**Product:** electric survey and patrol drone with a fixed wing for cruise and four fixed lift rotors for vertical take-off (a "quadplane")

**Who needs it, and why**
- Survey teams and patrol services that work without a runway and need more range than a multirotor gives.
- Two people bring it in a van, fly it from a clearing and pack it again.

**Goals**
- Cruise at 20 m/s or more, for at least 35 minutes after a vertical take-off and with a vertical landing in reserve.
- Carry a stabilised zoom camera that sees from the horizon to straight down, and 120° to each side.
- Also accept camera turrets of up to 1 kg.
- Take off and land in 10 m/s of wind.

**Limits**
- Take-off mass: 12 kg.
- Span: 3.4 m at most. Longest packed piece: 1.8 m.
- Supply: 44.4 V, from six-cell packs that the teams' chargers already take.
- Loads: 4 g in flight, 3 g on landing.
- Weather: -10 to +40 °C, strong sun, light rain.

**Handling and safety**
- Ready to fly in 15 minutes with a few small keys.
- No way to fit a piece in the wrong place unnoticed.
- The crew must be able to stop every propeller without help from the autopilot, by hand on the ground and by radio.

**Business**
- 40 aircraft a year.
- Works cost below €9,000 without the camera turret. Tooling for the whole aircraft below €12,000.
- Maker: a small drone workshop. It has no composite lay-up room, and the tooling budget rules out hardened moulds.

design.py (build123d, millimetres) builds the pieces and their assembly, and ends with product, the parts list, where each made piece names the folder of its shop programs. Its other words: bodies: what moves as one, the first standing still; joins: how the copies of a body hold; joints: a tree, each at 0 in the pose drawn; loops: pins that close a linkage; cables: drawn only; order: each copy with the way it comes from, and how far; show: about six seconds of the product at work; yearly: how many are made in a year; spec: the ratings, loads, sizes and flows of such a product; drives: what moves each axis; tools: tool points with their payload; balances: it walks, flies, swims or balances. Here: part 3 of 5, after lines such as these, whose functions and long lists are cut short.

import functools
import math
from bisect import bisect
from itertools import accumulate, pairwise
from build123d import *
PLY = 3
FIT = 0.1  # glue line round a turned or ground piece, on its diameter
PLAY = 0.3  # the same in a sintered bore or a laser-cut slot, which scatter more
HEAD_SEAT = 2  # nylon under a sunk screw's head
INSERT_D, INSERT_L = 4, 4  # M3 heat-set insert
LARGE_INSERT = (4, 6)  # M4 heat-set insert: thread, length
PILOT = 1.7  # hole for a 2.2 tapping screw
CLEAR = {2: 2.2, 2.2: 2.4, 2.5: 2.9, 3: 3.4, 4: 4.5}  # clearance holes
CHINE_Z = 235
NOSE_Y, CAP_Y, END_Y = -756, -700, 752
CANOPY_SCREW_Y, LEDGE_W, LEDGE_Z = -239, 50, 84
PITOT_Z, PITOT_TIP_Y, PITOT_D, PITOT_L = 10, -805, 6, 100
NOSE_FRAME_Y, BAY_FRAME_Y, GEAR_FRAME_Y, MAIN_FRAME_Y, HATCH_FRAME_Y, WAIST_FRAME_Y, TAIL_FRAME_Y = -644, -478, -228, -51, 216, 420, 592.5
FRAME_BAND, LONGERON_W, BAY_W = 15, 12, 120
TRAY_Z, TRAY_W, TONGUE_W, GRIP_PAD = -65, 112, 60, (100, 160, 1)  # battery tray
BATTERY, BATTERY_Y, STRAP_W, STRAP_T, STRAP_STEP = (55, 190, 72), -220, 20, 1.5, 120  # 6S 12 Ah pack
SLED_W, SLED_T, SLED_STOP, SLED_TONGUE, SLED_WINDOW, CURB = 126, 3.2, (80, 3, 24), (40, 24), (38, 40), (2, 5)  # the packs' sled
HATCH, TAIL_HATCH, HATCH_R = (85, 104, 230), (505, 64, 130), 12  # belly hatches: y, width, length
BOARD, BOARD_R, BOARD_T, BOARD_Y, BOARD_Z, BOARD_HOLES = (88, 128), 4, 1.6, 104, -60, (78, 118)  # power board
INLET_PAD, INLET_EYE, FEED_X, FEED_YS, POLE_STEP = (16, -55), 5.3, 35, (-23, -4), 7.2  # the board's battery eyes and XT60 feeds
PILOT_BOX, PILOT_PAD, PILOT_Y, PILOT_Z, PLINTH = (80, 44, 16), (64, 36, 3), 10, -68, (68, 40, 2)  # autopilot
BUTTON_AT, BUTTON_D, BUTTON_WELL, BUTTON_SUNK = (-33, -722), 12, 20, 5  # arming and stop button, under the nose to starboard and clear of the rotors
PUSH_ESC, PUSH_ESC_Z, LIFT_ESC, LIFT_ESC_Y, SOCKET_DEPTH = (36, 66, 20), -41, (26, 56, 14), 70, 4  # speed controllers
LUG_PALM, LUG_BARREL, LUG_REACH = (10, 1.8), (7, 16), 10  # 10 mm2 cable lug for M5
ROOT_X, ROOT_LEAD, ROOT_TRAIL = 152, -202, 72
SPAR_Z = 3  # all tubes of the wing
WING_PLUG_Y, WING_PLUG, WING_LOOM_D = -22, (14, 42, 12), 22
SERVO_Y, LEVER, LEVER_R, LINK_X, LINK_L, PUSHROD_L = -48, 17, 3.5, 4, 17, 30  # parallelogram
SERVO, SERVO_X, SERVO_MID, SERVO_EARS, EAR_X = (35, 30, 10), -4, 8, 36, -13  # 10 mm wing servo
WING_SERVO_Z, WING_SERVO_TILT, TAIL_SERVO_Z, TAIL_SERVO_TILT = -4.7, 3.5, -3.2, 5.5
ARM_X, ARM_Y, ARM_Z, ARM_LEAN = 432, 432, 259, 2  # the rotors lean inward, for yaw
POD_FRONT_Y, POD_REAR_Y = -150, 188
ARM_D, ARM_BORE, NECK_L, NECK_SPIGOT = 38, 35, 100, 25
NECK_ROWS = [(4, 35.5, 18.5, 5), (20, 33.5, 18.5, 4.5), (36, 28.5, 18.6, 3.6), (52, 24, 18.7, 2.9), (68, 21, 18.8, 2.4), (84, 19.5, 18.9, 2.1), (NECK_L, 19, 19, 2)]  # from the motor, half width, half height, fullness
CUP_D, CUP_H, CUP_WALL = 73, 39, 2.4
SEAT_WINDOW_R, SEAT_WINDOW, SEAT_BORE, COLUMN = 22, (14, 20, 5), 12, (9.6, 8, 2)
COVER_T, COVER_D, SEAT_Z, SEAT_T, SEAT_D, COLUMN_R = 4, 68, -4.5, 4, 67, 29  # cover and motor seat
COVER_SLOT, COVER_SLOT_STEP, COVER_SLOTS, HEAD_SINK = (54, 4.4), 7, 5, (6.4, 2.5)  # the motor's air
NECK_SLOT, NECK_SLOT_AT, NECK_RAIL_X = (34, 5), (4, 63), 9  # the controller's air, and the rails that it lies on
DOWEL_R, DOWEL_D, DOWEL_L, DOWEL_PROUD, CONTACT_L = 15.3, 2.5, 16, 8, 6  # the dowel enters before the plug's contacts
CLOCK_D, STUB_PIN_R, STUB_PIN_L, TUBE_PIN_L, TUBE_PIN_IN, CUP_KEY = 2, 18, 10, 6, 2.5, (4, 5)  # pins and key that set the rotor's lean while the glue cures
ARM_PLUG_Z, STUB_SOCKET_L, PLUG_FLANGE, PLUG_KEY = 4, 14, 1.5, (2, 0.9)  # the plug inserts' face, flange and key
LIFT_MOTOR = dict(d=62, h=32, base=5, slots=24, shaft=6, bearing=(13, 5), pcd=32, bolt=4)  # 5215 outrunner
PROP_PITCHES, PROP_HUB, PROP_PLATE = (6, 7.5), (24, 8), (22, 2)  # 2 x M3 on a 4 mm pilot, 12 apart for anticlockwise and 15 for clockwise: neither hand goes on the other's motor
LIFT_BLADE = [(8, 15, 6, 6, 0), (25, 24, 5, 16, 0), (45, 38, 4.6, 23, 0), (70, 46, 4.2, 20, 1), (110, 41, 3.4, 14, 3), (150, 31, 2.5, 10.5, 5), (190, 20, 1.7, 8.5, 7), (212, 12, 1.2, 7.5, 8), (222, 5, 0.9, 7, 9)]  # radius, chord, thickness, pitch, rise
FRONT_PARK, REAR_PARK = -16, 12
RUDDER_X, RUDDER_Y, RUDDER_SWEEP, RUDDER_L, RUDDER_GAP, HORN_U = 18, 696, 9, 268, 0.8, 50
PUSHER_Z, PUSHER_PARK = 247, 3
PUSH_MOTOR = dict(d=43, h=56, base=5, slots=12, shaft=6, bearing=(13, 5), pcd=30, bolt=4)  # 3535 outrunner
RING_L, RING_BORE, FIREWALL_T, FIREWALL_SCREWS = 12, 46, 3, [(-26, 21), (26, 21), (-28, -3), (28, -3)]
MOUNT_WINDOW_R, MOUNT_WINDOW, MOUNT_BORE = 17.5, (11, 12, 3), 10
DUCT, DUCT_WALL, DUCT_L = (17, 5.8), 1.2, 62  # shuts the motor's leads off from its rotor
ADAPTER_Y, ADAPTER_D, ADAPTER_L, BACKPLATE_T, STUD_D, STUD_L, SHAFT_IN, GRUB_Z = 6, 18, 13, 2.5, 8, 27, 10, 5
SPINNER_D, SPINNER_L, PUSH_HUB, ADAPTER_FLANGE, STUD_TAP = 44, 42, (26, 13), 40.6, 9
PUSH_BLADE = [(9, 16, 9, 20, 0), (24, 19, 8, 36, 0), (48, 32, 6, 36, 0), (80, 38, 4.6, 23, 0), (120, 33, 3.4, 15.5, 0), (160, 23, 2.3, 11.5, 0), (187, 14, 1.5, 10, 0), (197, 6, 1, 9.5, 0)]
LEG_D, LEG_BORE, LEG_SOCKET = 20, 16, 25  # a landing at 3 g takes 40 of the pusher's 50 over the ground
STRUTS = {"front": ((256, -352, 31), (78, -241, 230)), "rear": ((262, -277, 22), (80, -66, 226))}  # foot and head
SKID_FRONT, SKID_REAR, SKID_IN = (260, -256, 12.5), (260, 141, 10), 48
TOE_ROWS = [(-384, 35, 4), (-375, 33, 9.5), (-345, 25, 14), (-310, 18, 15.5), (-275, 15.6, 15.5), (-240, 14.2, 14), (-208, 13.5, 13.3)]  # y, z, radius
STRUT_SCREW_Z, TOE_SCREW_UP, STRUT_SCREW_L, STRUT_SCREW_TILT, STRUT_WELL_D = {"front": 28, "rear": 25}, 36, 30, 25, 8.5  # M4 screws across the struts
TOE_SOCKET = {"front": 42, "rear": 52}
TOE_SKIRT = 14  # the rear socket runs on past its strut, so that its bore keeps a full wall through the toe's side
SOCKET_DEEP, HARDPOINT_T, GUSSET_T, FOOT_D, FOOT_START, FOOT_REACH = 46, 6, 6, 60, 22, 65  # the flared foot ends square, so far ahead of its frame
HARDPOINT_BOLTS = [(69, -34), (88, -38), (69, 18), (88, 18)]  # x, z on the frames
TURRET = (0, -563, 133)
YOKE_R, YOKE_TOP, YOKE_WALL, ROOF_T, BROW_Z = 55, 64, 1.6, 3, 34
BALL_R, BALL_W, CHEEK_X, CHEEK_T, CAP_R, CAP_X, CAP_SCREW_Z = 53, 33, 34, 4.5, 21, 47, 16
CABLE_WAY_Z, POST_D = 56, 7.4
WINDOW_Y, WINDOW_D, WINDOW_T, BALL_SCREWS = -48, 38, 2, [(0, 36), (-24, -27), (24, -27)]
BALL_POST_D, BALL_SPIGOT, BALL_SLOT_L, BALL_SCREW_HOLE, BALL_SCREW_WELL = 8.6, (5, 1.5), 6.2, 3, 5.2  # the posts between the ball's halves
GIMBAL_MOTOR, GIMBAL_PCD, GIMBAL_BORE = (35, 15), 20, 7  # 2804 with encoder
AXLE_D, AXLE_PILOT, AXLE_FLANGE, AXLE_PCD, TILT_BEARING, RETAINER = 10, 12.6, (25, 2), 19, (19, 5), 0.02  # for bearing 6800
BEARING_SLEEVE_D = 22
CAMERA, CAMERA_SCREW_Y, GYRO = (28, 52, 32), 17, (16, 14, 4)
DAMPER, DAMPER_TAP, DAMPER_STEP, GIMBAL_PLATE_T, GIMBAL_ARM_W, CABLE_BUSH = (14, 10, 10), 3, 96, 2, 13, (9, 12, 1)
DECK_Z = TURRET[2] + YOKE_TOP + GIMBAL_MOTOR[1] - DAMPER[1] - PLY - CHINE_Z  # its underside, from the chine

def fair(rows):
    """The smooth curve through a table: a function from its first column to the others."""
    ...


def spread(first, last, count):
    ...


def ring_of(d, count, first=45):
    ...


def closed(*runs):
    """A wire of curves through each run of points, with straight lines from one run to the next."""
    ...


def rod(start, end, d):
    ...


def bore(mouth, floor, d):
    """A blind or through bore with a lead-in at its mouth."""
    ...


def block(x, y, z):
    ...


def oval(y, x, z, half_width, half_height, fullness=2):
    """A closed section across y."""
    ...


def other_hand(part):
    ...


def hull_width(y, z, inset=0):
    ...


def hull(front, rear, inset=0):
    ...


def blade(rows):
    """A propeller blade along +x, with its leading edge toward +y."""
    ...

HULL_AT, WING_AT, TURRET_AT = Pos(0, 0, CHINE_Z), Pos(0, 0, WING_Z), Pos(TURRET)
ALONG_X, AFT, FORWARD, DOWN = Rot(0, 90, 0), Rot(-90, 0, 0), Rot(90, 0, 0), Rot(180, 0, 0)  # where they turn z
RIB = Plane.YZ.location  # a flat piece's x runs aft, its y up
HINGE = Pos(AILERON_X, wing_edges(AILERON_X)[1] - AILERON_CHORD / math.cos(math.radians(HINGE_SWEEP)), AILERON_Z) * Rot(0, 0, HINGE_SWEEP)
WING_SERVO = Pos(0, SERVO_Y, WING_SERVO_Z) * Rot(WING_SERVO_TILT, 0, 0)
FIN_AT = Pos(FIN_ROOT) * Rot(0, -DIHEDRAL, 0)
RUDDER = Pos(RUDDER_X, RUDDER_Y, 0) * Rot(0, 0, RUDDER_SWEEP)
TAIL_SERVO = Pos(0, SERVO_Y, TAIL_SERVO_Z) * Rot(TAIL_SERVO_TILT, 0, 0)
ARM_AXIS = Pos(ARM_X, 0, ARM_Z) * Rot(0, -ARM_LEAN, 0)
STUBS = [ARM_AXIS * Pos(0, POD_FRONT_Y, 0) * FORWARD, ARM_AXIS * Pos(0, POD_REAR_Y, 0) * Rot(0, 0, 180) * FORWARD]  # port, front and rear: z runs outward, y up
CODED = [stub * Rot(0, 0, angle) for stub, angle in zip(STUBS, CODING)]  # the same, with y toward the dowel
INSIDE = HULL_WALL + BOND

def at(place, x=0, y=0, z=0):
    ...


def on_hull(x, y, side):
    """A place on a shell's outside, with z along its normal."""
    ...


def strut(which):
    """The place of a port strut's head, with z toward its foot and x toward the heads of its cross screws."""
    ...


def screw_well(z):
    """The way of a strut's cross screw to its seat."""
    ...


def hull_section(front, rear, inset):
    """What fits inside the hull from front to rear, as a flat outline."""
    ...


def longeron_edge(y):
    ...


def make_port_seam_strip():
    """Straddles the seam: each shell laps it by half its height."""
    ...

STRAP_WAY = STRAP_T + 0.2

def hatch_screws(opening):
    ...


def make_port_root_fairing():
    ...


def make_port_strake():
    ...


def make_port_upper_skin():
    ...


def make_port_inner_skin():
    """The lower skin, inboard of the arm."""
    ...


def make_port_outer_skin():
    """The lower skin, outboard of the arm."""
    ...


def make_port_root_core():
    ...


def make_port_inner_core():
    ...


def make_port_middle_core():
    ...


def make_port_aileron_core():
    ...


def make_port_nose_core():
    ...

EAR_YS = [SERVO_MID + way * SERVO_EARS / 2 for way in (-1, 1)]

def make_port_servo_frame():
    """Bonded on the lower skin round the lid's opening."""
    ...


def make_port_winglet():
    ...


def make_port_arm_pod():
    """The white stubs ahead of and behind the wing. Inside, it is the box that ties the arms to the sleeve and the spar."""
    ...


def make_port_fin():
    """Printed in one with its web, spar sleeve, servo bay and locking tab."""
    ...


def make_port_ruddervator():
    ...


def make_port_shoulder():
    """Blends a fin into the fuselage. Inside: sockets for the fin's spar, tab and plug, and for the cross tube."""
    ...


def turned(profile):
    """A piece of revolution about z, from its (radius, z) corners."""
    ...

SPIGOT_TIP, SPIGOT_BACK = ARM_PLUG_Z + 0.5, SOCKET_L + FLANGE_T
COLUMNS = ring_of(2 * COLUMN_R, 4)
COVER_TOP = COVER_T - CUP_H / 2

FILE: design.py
def make_motor_cup():
    """The cup and its flared neck, about the motor's axis; y runs toward the wing. Inside: four columns between the motor's seat and the cover, the controller's bed in the neck, and a key for the tube."""
    size = fair(NECK_ROWS)

    def neck(wall, first):
        return Solid.make_loft([oval(y, 0, 0, size(y)[0] - wall, size(y)[1] - wall, size(y)[2]) for y in spread(first, NECK_L, 10)])
    with BuildPart() as cup:
        Cylinder(CUP_D / 2, CUP_H)
        fillet(cup.edges().filter_by(GeomType.CIRCLE), 1.2)
        add(neck(0, NECK_ROWS[0][0]))
        add(rod((0, NECK_L - 1, 0), (0, NECK_L + NECK_SPIGOT, 0), ARM_BORE - PLAY))
        chamfer(cup.edges().filter_by(GeomType.CIRCLE).sort_by(Axis.Y)[-1], 0.6)
        room = neck(CUP_WALL, 10) & block((-50, 50), (0, NECK_L - 6), (-30, 30))
        width, length, height = LIFT_ESC
        rails = [block((x - 1, x + 1), (LIFT_ESC_Y - length / 2 + 2, NECK_L), (-CUP_H, -height / 2)) for x in (-NECK_RAIL_X, NECK_RAIL_X)]
        add(room.cut(rod((0, 0, SEAT_Z - 1.5), (0, 0, 30), CUP_D - 1), *rails), mode=Mode.SUBTRACT)
        add(block((-width / 2 - PLAY, width / 2 + PLAY), (0, LIFT_ESC_Y + length / 2 + PLAY), (-height / 2, height / 2 + 2 * PLAY)), mode=Mode.SUBTRACT)
        with BuildSketch(Plane.XY.offset(-height / 2)):
            with Locations((0, NECK_SLOT_AT[1])), GridLocations(2 * NECK_SLOT_AT[0], 0, 2, 1):
                SlotOverall(*NECK_SLOT, rotation=90)
        extrude(amount=-CUP_H, mode=Mode.SUBTRACT)
        add(block((-CUP_KEY[0] / 2, CUP_KEY[0] / 2), (NECK_L - 1, NECK_L + CUP_KEY[1]), (0.2 - ARM_D / 2, 1 - ARM_BORE / 2)))
        add(rod((0, NECK_L - 8, 0), (0, NECK_L + NECK_SPIGOT, 0), ARM_BORE - 5), mode=Mode.SUBTRACT)
        Cylinder(CUP_D / 2 - CUP_WALL, CUP_H, mode=Mode.SUBTRACT)
        with BuildSketch(Plane.XY.offset(COVER_TOP)):
            with PolarLocations(COLUMN_R + 1.2, 4, 45):
                RectangleRounded(*COLUMN)
            with Locations(*COLUMNS):
                Circle(CLEAR[3] / 2, mode=Mode.SUBTRACT)
        extrude(amount=SEAT_Z - COVER_TOP)
    return cup.part


def bolt_circle(motor):
    return ring_of(motor["pcd"], 4)


def make_motor_seat():
    """Four M4 on a 32 circle for the motor, four tapped M3 for the cup, and windows for air and leads."""
    with BuildPart() as seat:
        with BuildSketch():
            Circle(SEAT_D / 2)
            Circle(SEAT_BORE / 2, mode=Mode.SUBTRACT)
            with PolarLocations(SEAT_WINDOW_R, 4):
                RectangleRounded(*SEAT_WINDOW, mode=Mode.SUBTRACT)
            with Locations(*bolt_circle(LIFT_MOTOR)):
                Circle(CLEAR[4] / 2, mode=Mode.SUBTRACT)
            with Locations(*COLUMNS):
                Circle(1.5, mode=Mode.SUBTRACT)
        extrude(amount=SEAT_T)
    return seat.part


def make_cup_cover():
    """A grille: the rotor's wash passes down through the motor and leaves here; z = 0 is its outer face."""
    with BuildPart() as cover:
        with BuildSketch():
            Circle(COVER_D / 2)
            with GridLocations(COVER_SLOT_STEP, 0, COVER_SLOTS, 1):
                SlotOverall(*COVER_SLOT, rotation=90, mode=Mode.SUBTRACT)
        extrude(amount=-COVER_T)
        with Locations(*COLUMNS):
            CounterBoreHole(CLEAR[3] / 2, HEAD_SINK[0] / 2, HEAD_SINK[1])
    return cover.part


def make_propeller_plate():
    """Serves both hands, with a pair of holes for each."""
    with BuildPart() as plate:
        with BuildSketch():
            Circle(PROP_PLATE[0] / 2)
            with Locations(*[(0, side * PROP_PITCHES[0]) for side in (-1, 1)], *[(side * PROP_PITCHES[1], 0) for side in (-1, 1)]):
                Circle(CLEAR[3] / 2, mode=Mode.SUBTRACT)
        extrude(amount=PROP_PLATE[1])
    return plate.part


# ---- pusher; z runs aft from the fuselage's end, y down
PUSHER = Pos(0, END_Y, PUSHER_Z) * AFT
FIREWALL_HOLES = [(x, PUSHER_Z - CHINE_Z - z) for x, z in FIREWALL_SCREWS]


DUCT_R = RING_BORE / 2 + DUCT_WALL  # its side toward the motor


def make_tail_ring():
    """Bonded into the fuselage's end. The motor goes in through it, and its leads run forward in a closed duct that is longer than the rotor.."""
    half, outer = DUCT[0] / 2, DUCT_R + DUCT[1]
    with BuildPart() as ring:
        add(PUSHER.inverse() * HULL_AT * hull(END_Y - RING_L, END_Y, INSIDE))
        add(bore((0, 0, 0), (0, 0, -2 * RING_L), RING_BORE), mode=Mode.SUBTRACT)
        add(block((-half - DUCT_WALL, half + DUCT_WALL), (DUCT_R - DUCT_WALL + 0.1, outer + DUCT_WALL), (-DUCT_L, -1)))
        add([block((-half, half), (DUCT_R, outer), (-DUCT_L, 0)), block((-half, half), (0, outer), (-PUSH_MOTOR["base"] - 0.5, 0))], mode=Mode.SUBTRACT)
        with Locations(*FIREWALL_HOLES):
            Cylinder(INSERT_D / 2, 16, mode=Mode.SUBTRACT)
    return ring.part


def make_pusher_mount():
    """Four M4 on a 30 circle for the motor; the cooling air leaves by its slots."""
    with BuildPart() as wall:
        with BuildSketch():
            add(Pos(0, PUSHER_Z - CHINE_Z) * Rot(0, 0, 180) * hull_section(END_Y, END_Y, 0.3))
            Circle(MOUNT_BORE / 2, mode=Mode.SUBTRACT)
            with PolarLocations(MOUNT_WINDOW_R, 4):
                RectangleRounded(*MOUNT_WINDOW, mode=Mode.SUBTRACT)
            with Locations(*bolt_circle(PUSH_MOTOR)):
                Circle(CLEAR[4] / 2, mode=Mode.SUBTRACT)
            with Locations(*FIREWALL_HOLES):
                Circle(CLEAR[3] / 2, mode=Mode.SUBTRACT)
        extrude(amount=FIREWALL_T)
    return wall.part


def make_propeller_adapter():
    """Two set screws hold it on the shaft's flats; its flange backs the spinner, and its M8 stud takes the propeller."""
    hub, flange, stud, end = ADAPTER_D / 2, ADAPTER_FLANGE / 2, STUD_D / 2, ADAPTER_L + STUD_L
    with BuildPart() as adapter:
        add(turned([(3, 0), (hub - 0.5, 0), (hub, 0.5), (hub, ADAPTER_L - BACKPLATE_T), (flange, ADAPTER_L - BACKPLATE_T), (flange, ADAPTER_L), (stud, ADAPTER_L), (stud, end - 0.8), (stud - 0.8, end),
                    (1.5, end), (1.5, end - STUD_TAP), (0, end - STUD_TAP), (0, SHAFT_IN + 1), (3, SHAFT_IN + 1)]))
        add(rod((0, -ADAPTER_D, GRUB_Z), (0, ADAPTER_D, GRUB_Z), 4), mode=Mode.SUBTRACT)
    return adapter.part


SPINNER_SEAT = STUD_L + 4


def make_spinner():
    """z = 0 lies on the adapter's flange; one screw holds it to the stud."""
    radius = SPINNER_D / 2
    outside = [(radius * math.cos(a) ** 0.8, 6 + (SPINNER_L - 6) * math.sin(a)) for a in spread(0, 1.42, 8)]
    inside = [(r - 1.5 - z / 45, z) for r, z in outside if z < STUD_L + 1]
    with BuildPart() as spinner:
        with BuildSketch(Plane.XZ):
            add(Face(closed(outside, [(3.2, outside[-1][1])], [(3.2, SPINNER_SEAT)], [(CLEAR[3] / 2, SPINNER_SEAT)], [(CLEAR[3] / 2, STUD_L)], [(7, STUD_L)], [(7, SPINNER_SEAT + 2)], [(9, SPINNER_SEAT + 2)],
                            inside[::-1], [(radius - 1.55, -BACKPLATE_T)], [(radius, -BACKPLATE_T)])))
        revolve(axis=Axis.Z)
        with Locations((0, 0, -BACKPLATE_T)):
            Box(2 * SPINNER_D, 22, BACKPLATE_T + PUSH_HUB[1] + 2, align=(Align.CENTER, Align.CENTER, Align.MIN), mode=Mode.SUBTRACT)
    return spinner.part


# ---- landing gear
def strut_length(which):
    return round(math.dist(*STRUTS[which]))


SCREW_END = LEG_SOCKET / 2 - STRUT_SCREW_L


def screw_boss(z):
    return rod((SCREW_END, 0, z), (LEG_SOCKET / 2, 0, z), STRUT_WELL_D + 2)


def screw_holes(z):
    """For a screw across a strut's socket, with its insert on the far side."""
    seat, thread, length = LEG_SOCKET / 2, *LARGE_INSERT
    return [screw_well(z), rod((SCREW_END, 0, z), (seat, 0, z), CLEAR[thread]), rod((SCREW_END - seat, 0, z), (SCREW_END + length, 0, z), thread + 1)]


@functools.cache
def hardpoint(which, frame_y):
    """A strut's socket, bonded and screwed to a frame's front."""
    head, face = HULL_AT.inverse() * strut(which), frame_y - PLY / 2
    (xs, zs), boss = zip(*HARDPOINT_BOLTS), (LEG_SOCKET + 2) / 2
    with BuildPart() as socket:
        add(block((min(xs) - 5, max(xs) + 5), (face - HARDPOINT_T, face), (min(zs) - 5, max(zs) + 5)))
        add(head * turned([(0, -3), (boss, -3), (boss, FOOT_START), (FOOT_D / 2, SOCKET_DEEP + 30), (0, SOCKET_DEEP + 30)]))
        add(head * screw_boss(STRUT_SCREW_Z[which]))
        top, low = at(head), at(head, z=SOCKET_DEEP + 10)
        web = Face(closed([top], [low], [(low.X, face - 1, low.Z)], [(top.X, face - 1, top.Z)]))
        extrude(web, amount=GUSSET_T / 2, both=True)
        add([block((0, 130), (face, face + 30), (-70, 40)), block((longeron_edge(frame_y - 25) - LONGERON_W - 1.5, 130), (face - 80, face), (-PLY / 2 - 0.5, 20))], mode=Mode.SUBTRACT)
        add(hull(face - FOOT_REACH, frame_y + 20, INSIDE), mode=Mode.INTERSECT)
        add([head * hole for hole in (rod((0, 0, 0), (0, 0, 100), LEG_D + PLAY), *screw_holes(STRUT_SCREW_Z[which]))], mode=Mode.SUBTRACT)
        add([rod((x, face - HARDPOINT_T - 0.5, z), (x, face, z), INSERT_D) for x, z in HARDPOINT_BOLTS], mode=Mode.SUBTRACT)
    return socket.part


def make_port_front_hardpoint():
    return hardpoint("front", GEAR_FRAME_Y)


def make_port_rear_hardpoint():
    return hardpoint("rear", MAIN_FRAME_Y)


SKID = Plane(SKID_FRONT, z_dir=Vector(SKID_REAR) - Vector(SKID_FRONT)).location
SKID_L = round(math.dist(SKID_FRONT, SKID_REAR))
TOE_SCREW_Z = strut_length("rear") - TOE_SCREW_UP


@functools.cache
def make_port_toe():
    """Joins both struts to the skid, and turns up at the front. The rear strut goes in through it from below and is screwed; with that one drawn out, toe, skid and front strut come off as one."""
    size, front, rear = fair(TOE_ROWS), strut_length("front"), strut_length("rear")
    with BuildPart() as toe:
        add(Solid.make_loft([oval(y, SKID_FRONT[0], size(y)[0], size(y)[1], size(y)[1]) for y in [TOE_ROWS[0][0] + (TOE_ROWS[-1][0] - TOE_ROWS[0][0]) * k ** 1.5 for k in spread(0, 1, 14)]]))
        add(strut("front") * rod((0, 0, front - TOE_SOCKET["front"]), (0, 0, front - 2), LEG_SOCKET))
        add(strut("rear") * rod((0, 0, rear - TOE_SOCKET["rear"]), (0, 0, rear + TOE_SKIRT), LEG_SOCKET))
        add(strut("rear") * screw_boss(TOE_SCREW_Z))
        corners = [Vector(STRUTS["rear"][0]), at(strut("rear"), z=rear - 46), at(SKID, z=SKID_IN - 10)]
        web = Face(closed(*[[p] for p in corners]))
        extrude(web, amount=GUSSET_T / 2, both=True)
        add([strut("front") * bore((0, 0, front - TOE_SOCKET["front"]), (0, 0, front), LEG_D + PLAY), strut("rear") * bore((0, 0, rear - TOE_SOCKET["rear"]), (0, 0, rear + 40), LEG_D + PLAY), SKID * rod((0, 0, 0), (0, 0, SKID_IN + 5), LEG_D + PLAY)], mode=Mode.SUBTRACT)
        add([strut("rear") * hole for hole in screw_holes(TOE_SCREW_Z)], mode=Mode.SUBTRACT)
    return toe.part


# ---- camera turret
def turret_body(inset=0):
    radius = YOKE_R - inset
    return Solid.make_sphere(radius, angle1=-90, angle2=0).fuse(Solid.make_cylinder(radius, YOKE_TOP - (ROOF_T if inset else 0)))


CHEEK_OUT = CHEEK_X + CHEEK_T


def make_turret_yoke():
    """Turns under the pan motor. Inside: the port cheek carries the tilt motor, the starboard one the axle."""
    cheeks = [block(sorted((side * CHEEK_X, side * (CHEEK_X + 2))), (-60, 60), (-60, 70)).fuse(rod((side * CHEEK_X, 0, 0), (side * CHEEK_OUT, 0, 0), 2 * CAP_R)) for side in (-1, 1)]
    with BuildPart() as yoke:
        add(turret_body())
        add(turret_body(YOKE_WALL).cut(*cheeks), mode=Mode.SUBTRACT)
        add(block((-CHEEK_X, CHEEK_X), (-60, 60), (-60, BROW_Z)), mode=Mode.SUBTRACT)
        for side in (-1, 1):
            add(rod((side * CHEEK_OUT, 0, 0), (side * 60, 0, 0), 2 * CAP_R + 0.5), mode=Mode.SUBTRACT)
            add([rod((side * CHEEK_X, 0, z), (side * CHEEK_OUT, 0, z), PILOT) for z in (-CAP_SCREW_Z, CAP_SCREW_Z)], mode=Mode.SUBTRACT)
            add(rod((side * (CHEEK_X - 1), 0, CABLE_WAY_Z), (side * (CHEEK_X + 3), 0, CABLE_WAY_Z), 7), mode=Mode.SUBTRACT)  # cable way
        add([rod((CHEEK_X, y, z), (CHEEK_OUT, y, z), d) for y, z, d in [(0, 0, GIMBAL_BORE), *[(*p, CLEAR[2.5]) for p in ring_of(GIMBAL_PCD, 4)]]], mode=Mode.SUBTRACT)
        add([rod((-CHEEK_X, y, z), (-CHEEK_OUT, y, z), d) for y, z, d in [(0, 0, AXLE_PILOT + PLAY), *[(*p, PILOT) for p in ring_of(AXLE_PCD, 4)]]], mode=Mode.SUBTRACT)
        add([rod((x, y, YOKE_TOP - ROOF_T), (x, y, YOKE_TOP), d) for x, y, d in [(0, 0, CABLE_BUSH[0]), *[(*p, CLEAR[2.5]) for p in ring_of(GIMBAL_PCD, 4)]]], mode=Mode.SUBTRACT)
    return yoke.part


def make_cheek_cap():
    with BuildPart() as cap:
        add(turret_body() & rod((CHEEK_OUT, 0, 0), (60, 0, 0), 2 * CAP_R))
        add(turret_body(YOKE_WALL), mode=Mode.SUBTRACT)
        for z in (-CAP_SCREW_Z, CAP_SCREW_Z):
            add(rod((CHEEK_OUT, 0, z), (60, 0, z), 6.8) & turret_body(0.5))
            add([rod((CHEEK_OUT, 0, z), (60, 0, z), CLEAR[2.2]), rod((CHEEK_OUT + HEAD_SEAT, 0, z), (60, 0, z), 4.6)], mode=Mode.SUBTRACT)
    return cap.part


ROTOR_X = CHEEK_X - GIMBAL_MOTOR[1]


def ball_half(side, solid):
    """One half of the ball, with the window's seat and the posts that join it to the other."""
    posts = [rod((-BALL_W, y, z), (BALL_W, y, z), BALL_POST_D) for y, z in BALL_SCREWS]
    with BuildPart() as half:
        add(Solid.make_sphere(BALL_R, Plane.YZ) & block(sorted((0, side * BALL_W)), (WINDOW_Y, 60), (-60, 60)))
        add((Solid.make_sphere(BALL_R - YOKE_WALL, Plane.YZ) & block((2 - BALL_W, BALL_W - 2), (WINDOW_Y + WINDOW_T + 1.6, 60), (-60, 60))).cut(*posts, *solid), mode=Mode.SUBTRACT)
        add([rod((0, WINDOW_Y, 0), (0, WINDOW_Y + WINDOW_T, 0), WINDOW_D + PLAY), rod((0, WINDOW_Y, 0), (0, WINDOW_Y + 5, 0), WINDOW_D - 7)], mode=Mode.SUBTRACT)
    return half.part


def make_ball_drive_half():
    """A round pocket in its top post locates the other half, and a slot in its front post, pointing at that pocket, clocks it."""
    top, front = map(Vector, BALL_SCREWS[:2])
    with BuildPart() as half:
        add(ball_half(1, [rod((ROTOR_X - HEAD_SEAT, 0, 0), (BALL_W, 0, 0), GIMBAL_MOTOR[0] + 5)]))
        add([bore((BALL_W, 0, 0), (ROTOR_X, 0, 0), GIMBAL_MOTOR[0] + 2), *[rod((0, y, z), (ROTOR_X, y, z), CLEAR[2.5]) for y, z in ring_of(GIMBAL_PCD, 4)]], mode=Mode.SUBTRACT)
        with BuildSketch(Plane.YZ):
            with Locations(top):
                Circle((BALL_SPIGOT[0] + PLAY) / 2)
            with Locations(front):
                SlotOverall(BALL_SLOT_L, BALL_SPIGOT[0] + PLAY, rotation=math.degrees(math.atan2(top.Y - front.Y, top.X - front.X)))
        extrude(amount=BALL_SPIGOT[1] + PLAY, mode=Mode.SUBTRACT)
        add([rod((0, y, z), (9, y, z), PILOT) for y, z in BALL_SCREWS], mode=Mode.SUBTRACT)
    return half.part


def make_ball_bearing_half():
    """Carries the camera on two feet; the bearing's sleeve is bonded into its hub."""
    feet = [rod((-BALL_W, y, 0), (-CAMERA[0] / 2, y, 0), POST_D) for y in (-CAMERA_SCREW_Y, CAMERA_SCREW_Y)]
    with BuildPart() as half:
        add(ball_half(-1, [rod((-BALL_W, 0, 0), (TILT_BEARING[1] + 1.5 - BALL_W, 0, 0), BEARING_SLEEVE_D + 6), *feet]))
        add([bore((-BALL_W, 0, 0), (TILT_BEARING[1] - BALL_W, 0, 0), BEARING_SLEEVE_D + PLAY), rod((-BALL_W, 0, 0), (-20, 0, 0), TILT_BEARING[0] - 2.5)], mode=Mode.SUBTRACT)
        radius, length = BALL_SPIGOT[0] / 2, BALL_SPIGOT[1]
        for y, z in BALL_SCREWS[:2]:  # two spigots locate the other half
            add(Pos(0, y, z) * ALONG_X * turned([(0, 0), (radius, 0), (radius, length - PLAY), (radius - PLAY, length), (0, length)]))
        for y, z in BALL_SCREWS:
            add([rod((-BALL_W, y, z), (-HEAD_SEAT, y, z), BALL_SCREW_WELL), rod((-BALL_W, y, z), (length, y, z), BALL_SCREW_HOLE)], mode=Mode.SUBTRACT)
        for y in (-CAMERA_SCREW_Y, CAMERA_SCREW_Y):
            add([rod((-BALL_W, y, 0), (-CAMERA[0] / 2 - HEAD_SEAT, y, 0), 4.6), rod((-BALL_W, y, 0), (0, y, 0), CLEAR[2])], mode=Mode.SUBTRACT)
    return half.part


def make_bearing_sleeve():
    """A reamed seat for bearing 6800, which sintered nylon is too rough to give."""
    seat, outer, length = (TILT_BEARING[0] + RETAINER) / 2, BEARING_SLEEVE_D / 2, TILT_BEARING[1]
    return turned([(seat, 0), (outer, 0), (outer, length - 0.4), (outer - 0.4, length), (seat, length)])


AXLE_SHOULDER = CHEEK_OUT - BALL_W
AXLE_L = AXLE_SHOULDER + TILT_BEARING[1] + 0.5

def make_tilt_axle():
    """Hollow for the camera's cable; z = 0 bears on the cheek."""
    journal, flange = (AXLE_D - RETAINER) / 2, AXLE_FLANGE[0] / 2
    with BuildPart() as axle:
        add(turned([(GIMBAL_BORE / 2, -AXLE_FLANGE[1]), (flange, -AXLE_FLANGE[1]), (flange, 0), (AXLE_PILOT / 2, 0), (AXLE_PILOT / 2, AXLE_SHOULDER), (journal, AXLE_SHOULDER), (journal, AXLE_L - 0.4), (journal - 0.4, AXLE_L), (GIMBAL_BORE / 2, AXLE_L)]))
        with Locations(*ring_of(AXLE_PCD, 4)):
            Hole(CLEAR[2.2] / 2)
    return axle.part


DAMPERS = [(sx * DAMPER_STEP / 2, sy * DAMPER_STEP / 2) for sx in (-1, 1) for sy in (-1, 1)]


def make_gimbal_plate():
    """Stands on four dampers, and the turret hangs from its middle."""
    with BuildPart() as plate:
        with BuildSketch():
            Circle(GIMBAL_MOTOR[0] / 2 + 3)
            for turn in (45, -45):
                SlotCenterToCenter(DAMPER_STEP * math.sqrt(2), GIMBAL_ARM_W, rotation=turn)
            Circle(CABLE_BUSH[0] / 2, mode=Mode.SUBTRACT)
            with Locations(*ring_of(GIMBAL_PCD, 4)):
                Circle(CLEAR[2.5] / 2, mode=Mode.SUBTRACT)
            with Locations(*DAMPERS):
                Circle(CLEAR[3] / 2, mode=Mode.SUBTRACT)
        extrude(amount=GIMBAL_PLATE_T)
    return plate.part


def make_turret_deck():
    """Its tongues rest in the nose and bay frames."""
    front, rear = NOSE_FRAME_Y + PLY / 2, BAY_FRAME_Y - PLY / 2
    edge = [(hull_width(y, DECK_Z, INSIDE + 0.1), y) for y in spread(front, rear, 5)]
    with BuildPart() as deck:
        with BuildSketch():
            add(Face(closed(edge, [(-x, y) for x, y in edge[::-1]])))
            with Locations((0, front), (0, rear)):
                Rectangle(TONGUE_W, 2 * PLY)
            with Locations((0, TURRET[1])):
                Circle(GIMBAL_MOTOR[0] / 2 + 6, mode=Mode.SUBTRACT)
                with Locations(*DAMPERS):
                    Circle(CLEAR[3] / 2, mode=Mode.SUBTRACT)
        extrude(amount=PLY / 2, both=True)
    return deck.part


# ---- the starboard pieces
def make_starboard_seam_strip():
    return other_hand(make_port_seam_strip())


def make_starboard_root_core():
    return other_hand(make_port_root_core())


def make_starboard_inner_core():
    return other_hand(make_port_inner_core())


def make_starboard_middle_core():
    return other_hand(make_port_middle_core())


def make_starboard_aileron_core():
    return other_hand(make_port_aileron_core())


def make_starboard_nose_core():
    return other_hand(make_port_nose_core())


def make_starboard_root_fairing():
    return other_hand(make_port_root_fairing())


def make_starboard_strake():
    return other_hand(make_port_strake())


def make_starboard_upper_skin():
    return other_hand(make_port_upper_skin())


def make_starboard_inner_skin():
    return other_hand(make_port_inner_skin())


def make_starboard_outer_skin():
    return other_hand(make_port_outer_skin())


def make_starboard_servo_frame():
    return other_hand(make_port_servo_frame())


def make_starboard_winglet():
    return other_hand(make_port_winglet())


def make_starboard_arm_pod():
    return other_hand(make_port_arm_pod())


def make_starboard_fin():
    return other_hand(make_port_fin())


def make_starboard_ruddervator():
    return other_hand(make_port_ruddervator())


def make_starboard_shoulder():
    return other_hand(make_port_shoulder())


def make_starboard_front_hardpoint():
    return other_hand(make_port_front_hardpoint())


def make_starboard_rear_hardpoint():
    return other_hand(make_port_rear_hardpoint())


def make_starboard_toe():
    return other_hand(make_port_toe())


# ---- bought: tubes, motors, propellers, servos, electrics, fasteners
def make_tube(d, bore, length):
    with BuildPart() as tube:
        with BuildSketch():
            Circle(d / 2)
            Circle(bore / 2, mode=Mode.SUBTRACT)
        extrude(amount=length)
    return tube.part


def make_drilled_tube(d, bore, length, screw, *places):
    """With holes across it along x."""
    with BuildPart() as tube:
        add(make_tube(d, bore, length))
        add([rod((-d, 0, z), (d, 0, z), screw + 0.2) for z in places], mode=Mode.SUBTRACT)
    return tube.part


def make_arm_tube(length, coding):
    """Notched for the spigot's pin, once for each side of the aircraft, and at the bottom of its far end for the cup's key."""
    with BuildPart() as tube:
        add(make_tube(ARM_D, ARM_BORE, length))
        for angle, width, run in (*[(side * coding, CLOCK_D + 0.05, (0, 2 * TUBE_PIN_IN)) for side in (1, -1)], (0, CUP_KEY[0] + FIT, (length - CUP_KEY[1] - 0.5, length))):
            add(Rot(0, 0, angle) * block((-width / 2, width / 2), (-ARM_D, 0), run), mode=Mode.SUBTRACT)
    return tube.part


def make_motor_base(m, outlet=0):
    """An outrunner's base and bearing tube; z = 0 is its mounting face. outlet: how far the block that its leads leave by reaches toward -y."""
    outer, width = m["bearing"]
    with BuildPart() as base:
        Cylinder(m["d"] / 2 - 0.5, m["base"], align=(Align.CENTER, Align.CENTER, Align.MIN))
        with BuildSketch():
            with PolarLocations(m["d"] * 0.36, 4):
                RectangleRounded(m["d"] * 0.16, m["d"] * 0.26, 2, mode=Mode.ADD)
        extrude(amount=m["base"], mode=Mode.SUBTRACT)
        if outlet:
            add(block((-6.5, 6.5), (-outlet, 1.5 - m["d"] / 2), (0, m["base"])))
        Cylinder(outer / 2 + 2, m["h"] - 7, align=(Align.CENTER, Align.CENTER, Align.MIN))
        add([rod((0, 0, 0), (0, 0, m["h"]), outer - 2), *[rod((0, 0, z), (0, 0, z + width), outer) for z in bearing_seats(m)]], mode=Mode.SUBTRACT)
        add([rod((x, y, 0), (x, y, m["base"]), m["bolt"]) for x, y in bolt_circle(m)], mode=Mode.SUBTRACT)
    return base.part


def bearing_seats(m):
    return 0, m["h"] - 7 - m["bearing"][1]


def make_motor_stator(m):
    """Laminated teeth with their coils."""
    radius, low, high = m["d"] / 2 - 4, m["base"] + 1.5, m["h"] - 7.5
    with BuildPart() as stator:
        add([rod((0, 0, low + 2), (0, 0, high - 2), 2 * radius), rod((0, 0, low), (0, 0, high), 2 * radius - 3)])
        Cylinder(m["bearing"][0] / 2 + 2, 2 * m["h"], mode=Mode.SUBTRACT)
        with PolarLocations(radius, m["slots"]):
            Box(radius * 0.8, 1.2, 2 * m["h"], mode=Mode.SUBTRACT)
    return stator.part


def make_motor_ring(m):
    """The rotor's steel ring with its magnets."""
    radius = m["d"] / 2
    with BuildPart() as ring:
        with BuildSketch(Plane.XY.offset(m["base"] + 0.8)):
            Circle(radius)
            Circle(radius - 3.6, mode=Mode.SUBTRACT)
            with PolarLocations(radius - 3.6, m["slots"] * 7 // 6):
                Rectangle(4, 1.2, mode=Mode.SUBTRACT)
        extrude(amount=m["h"] - m["base"] - 8.8)
    return ring.part


def make_motor_bell(m, stud=0, pitch=0, tail=0):
    """The rotor's cap and shaft. stud: the propeller's pilot above it, with a screw at pitch on each side; tail: the shaft's end below the base, with two flats."""
    radius, h, shaft = m["d"] / 2, m["h"], m["shaft"] / 2 - 0.02
    with BuildPart() as bell:
        with BuildSketch(Plane.XZ):
            with BuildLine():
                ThreePointArc((radius, h - 8), (radius - 1.8, h - 4), (radius - 6, h - 2.2))
                Polyline((radius - 6, h - 2.2), (12, h - 1.5), (12, h), (0, h), (0, -1.5 - tail), (shaft, -1.5 - tail), (shaft, -1.2), (shaft + 1, -1.2), (shaft + 1, -0.2), (shaft, -0.2), (shaft, h - 6.95), (shaft + 1, h - 6.95),
                         (shaft + 1, h - 6), (10, h - 6), (10, h - 4), (radius - 6, h - 4.4), (radius - 2.5, h - 8), (radius, h - 8))
            make_face()
        revolve(axis=Axis.Z)
        with PolarLocations((radius + 6) / 2, 6):
            Cylinder((radius - 18) / 2 + 0.4 * (radius < 25), 3 * h, mode=Mode.SUBTRACT)  # air
        if stud:
            add(rod((0, 0, h), (0, 0, h + stud), 4))
            add([rod((0, y, h - 5.5), (0, y, h), 3) for y in (-pitch, pitch)], mode=Mode.SUBTRACT)
        if tail:
            add([block((-5, 5), sorted((side * 2.5, side * 5)), (-1.5 - tail, 6.5 - tail)) for side in (-1, 1)], mode=Mode.SUBTRACT)
    return bell.part


def make_lift_propeller(hand):
    """17.5 x 6 inch; hand 1 turns anticlockwise from above."""
    with BuildPart() as prop:
        one = Pos(0, 0, PROP_HUB[1] / 2) * blade(LIFT_BLADE)
        one = one if hand > 0 else one.mirror(Plane.XZ)
        Cylinder(PROP_HUB[0] / 2, PROP_HUB[1], align=(Align.CENTER, Align.CENTER, Align.MIN))
        add([one, Rot(0, 0, 180) * one])
        add([rod((0, y, -1), (0, y, PROP_HUB[1] + 1), d) for y, d in ((0, 4.05), *[(side * PROP_PITCHES[hand < 0], 3.2) for side in (-1, 1)])], mode=Mode.SUBTRACT)
    return prop.part


def make_pusher_propeller():
    """15.5 x 8 inch; it pulls toward -z."""
    with BuildPart() as prop:
        one = Pos(0, 0, PUSH_HUB[1] / 2) * blade(PUSH_BLADE).mirror(Plane.XY)
        Cylinder(PUSH_HUB[0] / 2, PUSH_HUB[1], align=(Align.CENTER, Align.CENTER, Align.MIN))
        add([one, Rot(0, 0, 180) * one])
        Cylinder(STUD_D / 2 + 0.03, 3 * PUSH_HUB[1], mode=Mode.SUBTRACT)
    return prop.part


def make_gimbal_stator():
    """Base, encoder, coils and the tube that carries the bearings; z = 0 is its mounting face."""
    radius, h = GIMBAL_MOTOR[0] / 2, GIMBAL_MOTOR[1]
    with BuildPart() as stator:
        add(turned([(5.03, 0), (radius, 0), (radius, 4), (radius - 3, 4), (radius - 3, h - 3.6), (7, h - 3.6), (7, h - 3.55), (5.03, h - 3.55), (5.03, 2), (6, 2), (6, 1), (5.03, 1)]))
        add([rod((x, y, 0), (x, y, 4), 2.5) for x, y in ring_of(GIMBAL_PCD, 4)], mode=Mode.SUBTRACT)
    return stator.part


def make_gimbal_rotor():
    radius, h = GIMBAL_MOTOR[0] / 2, GIMBAL_MOTOR[1]
    with BuildPart() as rotor:
        add(turned([(GIMBAL_BORE / 2, 0.5), (5, 0.5), (5, 1.05), (5.9, 1.05), (5.9, 1.95), (5, 1.95), (5, h - 3.5), (radius - 2.6, h - 3.5), (radius - 2.6, 4.5), (radius, 4.5), (radius, h - 0.6), (radius - 0.6, h), (GIMBAL_BORE / 2, h)]))
        add([rod((x, y, h - 3.5), (x, y, h), 2.5) for x, y in ring_of(GIMBAL_PCD, 4)], mode=Mode.SUBTRACT)
    return rotor.part


def make_camera():
    with BuildPart() as camera:
        Box(*CAMERA)
        fillet(camera.edges().filter_by(Axis.Y), 2)
        add([rod((0, -CAMERA[1] / 2, 0), (0, WINDOW_Y + 10, 0), 25), rod((0, WINDOW_Y + 10, 0), (0, WINDOW_Y + 4.5, 0), 28)])
        add(rod((0, WINDOW_Y + 4.5, 0), (0, WINDOW_Y + 6, 0), 23), mode=Mode.SUBTRACT)
        add([rod((-CAMERA[0] / 2, y, 0), (5 - CAMERA[0] / 2, y, 0), 2) for y in (-CAMERA_SCREW_Y, CAMERA_SCREW_Y)], mode=Mode.SUBTRACT)
    return camera.part


def make_disc(d, thick):
    with BuildPart() as disc:
        Cylinder(d / 2, thick, align=(Align.CENTER, Align.CENTER, Align.MIN))
    return disc.part


def make_damper():
    """A hollow barrel of silicone, with a tapped plate in each end. Four give this turret 28 Hz, and one of 1 kg 17 Hz, against the rotors' 90."""
    belly, height, end = DAMPER[0] / 2, DAMPER[1], DAMPER[2] / 2
    with BuildPart() as damper:
        add(turned([(1.5, 0), (end, 0), (end, 1.5), (belly, 3.5), (belly, height - 3.5), (end, height - 1.5), (end, height), (1.5, height),
                    (1.5, height - DAMPER_TAP), (end, height - DAMPER_TAP), (end, DAMPER_TAP), (1.5, DAMPER_TAP)]))
    return damper.part


def make_servo_case():
    """Its output turns about x."""
    with BuildPart() as case:
        with Locations((SERVO_X - SERVO[0] / 2, SERVO_MID, 0)):
            Box(*SERVO)
        fillet(case.edges().filter_by(Axis.X), 1)
        add(block((EAR_X, EAR_X + 2), (EAR_YS[0] - 2.8, EAR_YS[1] + 2.8), (-4, 4)))
        add([rod((EAR_X, y, 0), (EAR_X + 2, y, 0), CLEAR[2.2]) for y in EAR_YS], mode=Mode.SUBTRACT)
        add([rod((SERVO_X - 6, 0, 0), (SERVO_X, 0, 0), 5.06), rod((SERVO_X - 6, 0, 0), (SERVO_X - 4.9, 0, 0), 7)], mode=Mode.SUBTRACT)
    return case.part


def make_servo_output():
    """The splined shaft with its arm."""
    with BuildPart() as output:
        with BuildSketch(Plane.YZ):
            Polygon((-2.8, -LEVER), (2.8, -LEVER), (4, 0), (-4, 0), align=None)
            with Locations((0, -LEVER)):
                Circle(2.8)
                Circle(CLEAR[2] / 2, mode=Mode.SUBTRACT)
        extrude(amount=1, both=True)
        add([rod((SERVO_X + 0.1, 0, 0), (1, 0, 0), 8), rod((SERVO_X - 5.95, 0, 0), (2, 0, 0), 5), rod((SERVO_X - 5.95, 0, 0), (SERVO_X - 4.95, 0, 0), 6.8)])
    return output.part


def make_link_ball():
    """Bored for M2 along x; its foot bears on the lever."""
    with BuildPart() as ball:
        add(Solid.make_sphere(2.4, Plane.YZ) & block((-1.8, 1.8), (-3, 3), (-3, 3)))
        add([rod((1 - LINK_X, 0, 0), (-1.7, 0, 0), 3.4), rod((1.7, 0, 0), (2, 0, 0), 3.4)])
        add(rod((-5, 0, 0), (5, 0, 0), 2.05), mode=Mode.SUBTRACT)
    return ball.part


def make_link_eye():
    """Its shank runs along z."""
    with BuildPart() as eye:
        add([rod((-1.3, 0, 0), (1.3, 0, 0), 7.6), rod((0, 0, 5), (0, 0, LINK_L), 4.4), block((-1.3, 1.3), (-1.7, 1.7), (3, 6))])
        add([Solid.make_sphere(2.43, Plane.YZ), rod((0, 0, LINK_L - 9), (0, 0, LINK_L), 2)], mode=Mode.SUBTRACT)
    return eye.part


def make_case(length, width, height, sockets=0):
    """A boxed electronic unit on z = 0, with a row of sockets along its +y side."""
    with BuildPart() as case:
        Box(length, width, height, align=(Align.CENTER, Align.CENTER, Align.MIN))
        fillet(case.edges().filter_by(Axis.Z), 2.5)
        chamfer(case.edges().group_by(Axis.Z)[-1], 0.8)
        if sockets:
            with Locations((0, width / 2, height / 2)), GridLocations((length - 8) / sockets, 0, sockets, 1):
                Box((length - 8) / sockets - 2.5, 2 * SOCKET_DEPTH, min(4.5, height / 2), mode=Mode.SUBTRACT)
    return case.part


PILOT_SOCKETS = [(x, y) for y in (-11, 11) for x in range(-30, 31, 10)]


def make_autopilot():
    with BuildPart() as unit:
        add(make_case(*PILOT_BOX))
        with Locations(*[(x, y, PILOT_BOX[2]) for x, y in PILOT_SOCKETS]):
            Box(8, 4.5, 2 * SOCKET_DEPTH, mode=Mode.SUBTRACT)
    return unit.part


def make_finned_controller():
    with BuildPart() as unit:
        add(make_case(*PUSH_ESC))
        with Locations((0, 0, PUSH_ESC[2])), GridLocations(4.5, 0, 6, 1):
            Box(2.8, 70, 12, mode=Mode.SUBTRACT)
    return unit.part


def make_puck(d, height):
    with BuildPart() as puck:
        add(make_disc(d, height))
        fillet(puck.edges().group_by(Axis.Z)[-1], height / 4)
    return puck.part


def make_battery():
    with BuildPart() as pack:
        Box(*BATTERY, align=(Align.CENTER, Align.CENTER, Align.MIN))
        fillet(pack.edges(), 4)
    return pack.part


STRAP_ROOM = BATTERY[2] + GRIP_PAD[2] + SLED_T - STRAP_WAY


def make_strap():
    """Drawn tight round both packs and the sled's floor."""
    with BuildPart() as strap:
        with BuildSketch(Plane.XZ):
            RectangleRounded(2 * (BATTERY[0] + STRAP_T), STRAP_ROOM + 2 * STRAP_T, 2)
            Rectangle(2 * BATTERY[0], STRAP_ROOM, mode=Mode.SUBTRACT)
        extrude(amount=STRAP_W / 2, both=True)
    return strap.part


def make_plug(body, contacts, male, reach=CONTACT_L):
    """Half of a plug that mates along z at z = 0: its body lies below, its pins stand above. contacts: x, y, diameter."""
    with BuildPart() as plug:
        with BuildSketch():
            if len(body) == 2:
                Circle(body[1] / 2)
            else:
                RectangleRounded(*body[1:], 1)
        extrude(amount=-body[0])
        pins = [rod((x, y, 0), (x, y, reach if male else -reach - 0.5), d + (0 if male else 0.1)) for x, y, d in contacts]
        add(pins, mode=Mode.ADD if male else Mode.SUBTRACT)
    return plug.part


def make_arm_insert(bore_d, length, male):
    """A round plug with a key along it, and a flange to stop on: the plug's at its back, the socket's at its face."""
    radius, key, flange_z = (bore_d - FIT) / 2, (PLUG_KEY[0] - FIT) / 2, -length if male else -PLUG_FLANGE
    with BuildPart() as insert:
        add(make_plug((length, 2 * radius), ARM_PINS, male))
        add(Pos(0, 0, flange_z) * make_tube(bore_d + 2 * PLUG_FLANGE, bore_d - 1, PLUG_FLANGE))
        add(Rot(0, 0, 180 * male) * block((radius - 1, radius + PLUG_KEY[1] - FIT), (-key, key), (-length, 0)))
    return insert.part


def make_pad(length, width, thick):
    with BuildPart() as pad:
        with BuildSketch():
            RectangleRounded(length, width, 4)
        extrude(amount=thick)
    return pad.part


def make_cable_lug():
    """Its eye is at the origin, and its barrel is bent up ahead of it. Lug, screw and washer are live, and bear on the board's bare plated eye."""
    with BuildPart() as lug:
        with BuildSketch():
            with Locations((0, -LUG_REACH / 2)):
                SlotCenterToCenter(LUG_REACH, LUG_PALM[0], rotation=90)
            Circle(INLET_EYE / 2, mode=Mode.SUBTRACT)
        extrude(amount=LUG_PALM[1])
        add(rod((0, -LUG_REACH, LUG_PALM[1]), (0, -LUG_REACH, LUG_BARREL[1]), LUG_BARREL[0]))
    return lug.part


def make_grommet(hole):
    """Sits in a plywood frame's hole, with a lip on each side."""
    cable_d, lip_d, lip = {12: (8, 16, 2), 20: (15, 25, 2)}[hole]
    with BuildPart() as grommet:
        with Locations(*[(0, 0, side * (PLY + lip) / 2) for side in (1, -1)]):
            Cylinder(lip_d / 2, lip)
        fillet(grommet.edges().filter_by(GeomType.CIRCLE), 0.4 * lip)
        Cylinder(hole / 2, PLY)
        Cylinder(cable_d / 2, PLY + 2 * lip, mode=Mode.SUBTRACT)
        fillet(grommet.edges().filter_by(GeomType.CIRCLE).filter_by(lambda edge: math.isclose(edge.radius, cable_d / 2)), 0.2 * lip)
    return grommet.part


def make_pitot():
    with BuildPart() as tube:
        add(make_disc(PITOT_D, PITOT_L))
        fillet(tube.edges().group_by(Axis.Z)[-1], 2)
        add(rod((0, 0, 0), (0, 0, PITOT_L), 1.5), mode=Mode.SUBTRACT)
    return tube.part


def make_cable_bush():
    shank, flange, thick = CABLE_BUSH
    return turned([(GIMBAL_BORE / 2, -GIMBAL_PLATE_T), ((shank - PLAY) / 2, -GIMBAL_PLATE_T), ((shank - PLAY) / 2, 0), (flange / 2, 0), (flange / 2, thick), (GIMBAL_BORE / 2 + thick, thick), (GIMBAL_BORE / 2, 0)])


def make_skid_end():
    with BuildPart() as end:
        add(make_disc(LEG_D, 12))
        fillet(end.edges().group_by(Axis.Z)[-1], 7)
        add(rod((0, 0, -12), (0, 0, 0), LEG_BORE + 0.6))  # squeezed into the tube
    return end.part


def make_button():
    """12 mm panel button; the panel's face is z = 0."""
    with BuildPart() as button:
        add([rod((0, 0, 0), (0, 0, 2), 16), rod((0, 0, 2), (0, 0, 4), 9), rod((0, 0, -16), (0, 0, 0), BUTTON_D)])
    return button.part


def make_nut(d, flats, height):
    with BuildPart() as nut:
        with BuildSketch():
            RegularPolygon(flats / 2, 6, major_radius=False)
            Circle(d / 2, mode=Mode.SUBTRACT)
        extrude(amount=height)
    return nut.part


HEADS = {"ISO4762": {2: (3.8, 2, 1.5), 2.5: (4.5, 2.5, 2), 3: (5.5, 3, 2.5), 4: (7, 4, 3)}, "ISO7380": {2.5: (4.7, 1.3, 1.5), 3: (5.7, 1.65, 2), 4: (7.6, 2.2, 2.5), 5: (9.5, 2.75, 3)}, "TAPPING": {2.2: (4.2, 1.83, 1.3)}}


@functools.cache
def make_screw(kind, d, length):
    head, height, key = HEADS[kind][d]
    top = [(head / 2, height - d / 10), (head / 2 - d / 10, height)] if kind == "ISO4762" else [(head / 2, height * 0.3), (head * 0.4, height * 0.7), (key * 0.62, height)]
    tip = [(0.2, -length), (d / 2, 0.8 * d - length)] if kind == "TAPPING" else [(0.38 * d, -length), (d / 2, 0.12 * d - length)]
    with BuildPart() as screw:
        add(turned([(0, -length), *tip, (d / 2, 0), (head / 2, 0), *top, (0, height)]))
        with BuildSketch(Plane.XY.offset(height)):
            RegularPolygon(key / 2, 6, major_radius=False)
        extrude(amount=-0.55 * height, mode=Mode.SUBTRACT)
    return screw.part


def make_thumb_screw():
    """M4 x 10 with a collar; its knurl is not drawn."""
    return turned([(0, -10), (1.6, -10), (2, -9.6), (2, 0), (4, 0), (4, 6), (7.6, 6), (8, 6.4), (8, 9.1), (7.6, 9.5), (0, 9.5)])


def make_studding(d, length):
    return turned([(0, 0), (0, -length), (0.38 * d, -length), (d / 2, 0.12 * d - length), (d / 2, 0)])


def make_insert(d, length):
    return turned([(d / 2, 0), (d / 2, -length), (d / 2 + 0.5, -length), (d / 2 + 0.5, 0)])


def make_set_screw(d, length):
    with BuildPart() as screw:
        add(turned([(0, 0), (0, -length), (0.35 * d, -length), (d / 2, 0.15 * d - length), (d / 2, 0)]))
        with BuildSketch():
            RegularPolygon(d / 4, 6, major_radius=False)
        extrude(amount=-d / 2, mode=Mode.SUBTRACT)
    return screw.part


def make_o_ring(bore, cord):
    with BuildPart() as ring:
        Torus((bore + cord) / 2, cord / 2)
    return ring.part


def make_lock_nut(d):
    flats, hexagon, crown, height = {5: (8, 4.7, 7.5, 6.2), 8: (13, 6.8, 12.2, 9.2)}[d]
    with BuildPart() as nut:
        add(make_nut(d, flats, hexagon))
        add(Pos(0, 0, hexagon) * make_tube(crown, d, height - hexagon))
    return nut.part


# ---- places; lists run port first, and on each side front first
def across(place, square="x"):
    """The same place on the starboard side, for a piece that is symmetric square to that axis of its own."""
    plane = Plane(place)
    origin, x, z = [Vector(-v.X, v.Y, v.Z) for v in (plane.origin, plane.x_dir, plane.z_dir)]
    return Plane(origin, x_dir=x * (-1 if square == "x" else 1), z_dir=z * (-1 if square == "z" else 1)).location


def both(*places, square="x"):
    return [*places, *(across(place, square) for place in places)]


def copies(part, places):
    return [place * part for place in places]


def station(y):
    return HULL_AT * Pos(0, y, 0) * FORWARD


def pattern(places, spots, z=0, turn=Location()):
    return [place * Pos(x, y, z) * turn for place in places for x, y in spots]


COUPLINGS, TUBES = both(*CODED), both(*[stub * Pos(0, 0, SPIGOT_BACK) for stub in STUBS])
CUPS = both(ARM_AXIS * Pos(0, -ARM_Y, 0), ARM_AXIS * Pos(0, ARM_Y, 0) * Rot(0, 0, 180))
MOTORS = [cup * Pos(0, 0, SEAT_Z + SEAT_T) for cup in CUPS]
ROTORS = [motor * Rot(0, 0, angle) for motor, angle in zip(MOTORS, (FRONT_PARK, REAR_PARK, -FRONT_PARK, -REAR_PARK))]
PROPS = [rotor * Pos(0, 0, LIFT_MOTOR["h"]) for rotor in ROTORS]
FRONT_ARM_L, REAR_ARM_L = [ARM_Y - NECK_L - abs(y) - SPIGOT_BACK for y in (POD_FRONT_Y, POD_REAR_Y)]
SPINDLE = PUSHER * Rot(0, 0, PUSHER_PARK)
ADAPTER = SPINDLE * Pos(0, 0, ADAPTER_Y)
PUSH_PROP = ADAPTER * Pos(0, 0, ADAPTER_L)

AILERON, FIN_HINGE = WING_AT * HINGE, FIN_AT * RUDDER
HORNS = [AILERON, FIN_HINGE * Pos(HORN_U, 0, 0)]  # on each side the aileron, then the ruddervator
SERVOS = [HORNS[0] * WING_SERVO, HORNS[1] * TAIL_SERVO]
LEVERS = [horn * Pos(0, SERVO_Y, z) for horn, z in zip(HORNS, (WING_SERVO_Z, TAIL_SERVO_Z))]
BALLS = [place * Pos(LINK_X, 0, -LEVER) for pair in zip(LEVERS, HORNS) for place in pair]
EYES = [Plane(ball.position, x_dir=Plane(ball).x_dir, z_dir=BALLS[k ^ 1].position - ball.position).location for k, ball in enumerate(BALLS)]
PUSHRODS = [eye * Pos(0, 0, ((other.position - eye.position).length + PUSHROD_L) / 2) for eye, other in zip(EYES[::2], EYES[1::2])]

PAN_MOTOR, TILT_MOTOR = TURRET_AT * Pos(0, 0, YOKE_TOP + GIMBAL_MOTOR[1]) * DOWN, TURRET_AT * Pos(CHEEK_X, 0, 0) * Rot(0, -90, 0)
AXLE, CHEEKS = TURRET_AT * Pos(-CHEEK_OUT, 0, 0) * ALONG_X, [TURRET_AT, TURRET_AT * Rot(0, 0, 180)]
DECK_TOP, TRAY_TOP, SHELF_TOP = [HULL_AT * Pos(0, 0, z + PLY) for z in (DECK_Z, TRAY_Z, PLY / 2)]
DAMPER_AT = DECK_TOP * Pos(0, TURRET[1], 0)
HARDPOINT_SEATS = [place for y in (GEAR_FRAME_Y, MAIN_FRAME_Y) for place in both(*[HULL_AT * Pos(x, y - PLY / 2, z) * AFT for x, z in HARDPOINT_BOLTS])]
HATCH_SEATS = [HULL_AT * on_hull(x, y, -1) for opening in (HATCH, TAIL_HATCH) for x, y in hatch_screws(opening)]
EYELETS = both(HULL_AT * Pos(INLET_PAD[0], BOARD_Y + INLET_PAD[1], BOARD_Z))
SLED = TRAY_TOP * Pos(0, BATTERY_Y, 0)
CROSS_SCREWS = both(*[strut(which) * Pos(LEG_SOCKET / 2, 0, z) * ALONG_X for which, z in (*STRUT_SCREW_Z.items(), ("rear", TOE_SCREW_Z))])  # on each side the front and rear hardpoint's, then the toe's
CANOPY_SEAT = HULL_AT * on_hull(0, CANOPY_SCREW_Y, 1)
WING_PLUGS = both(WING_AT * Pos(ROOT_X, WING_PLUG_Y, SPAR_Z) * RIB, square="y")
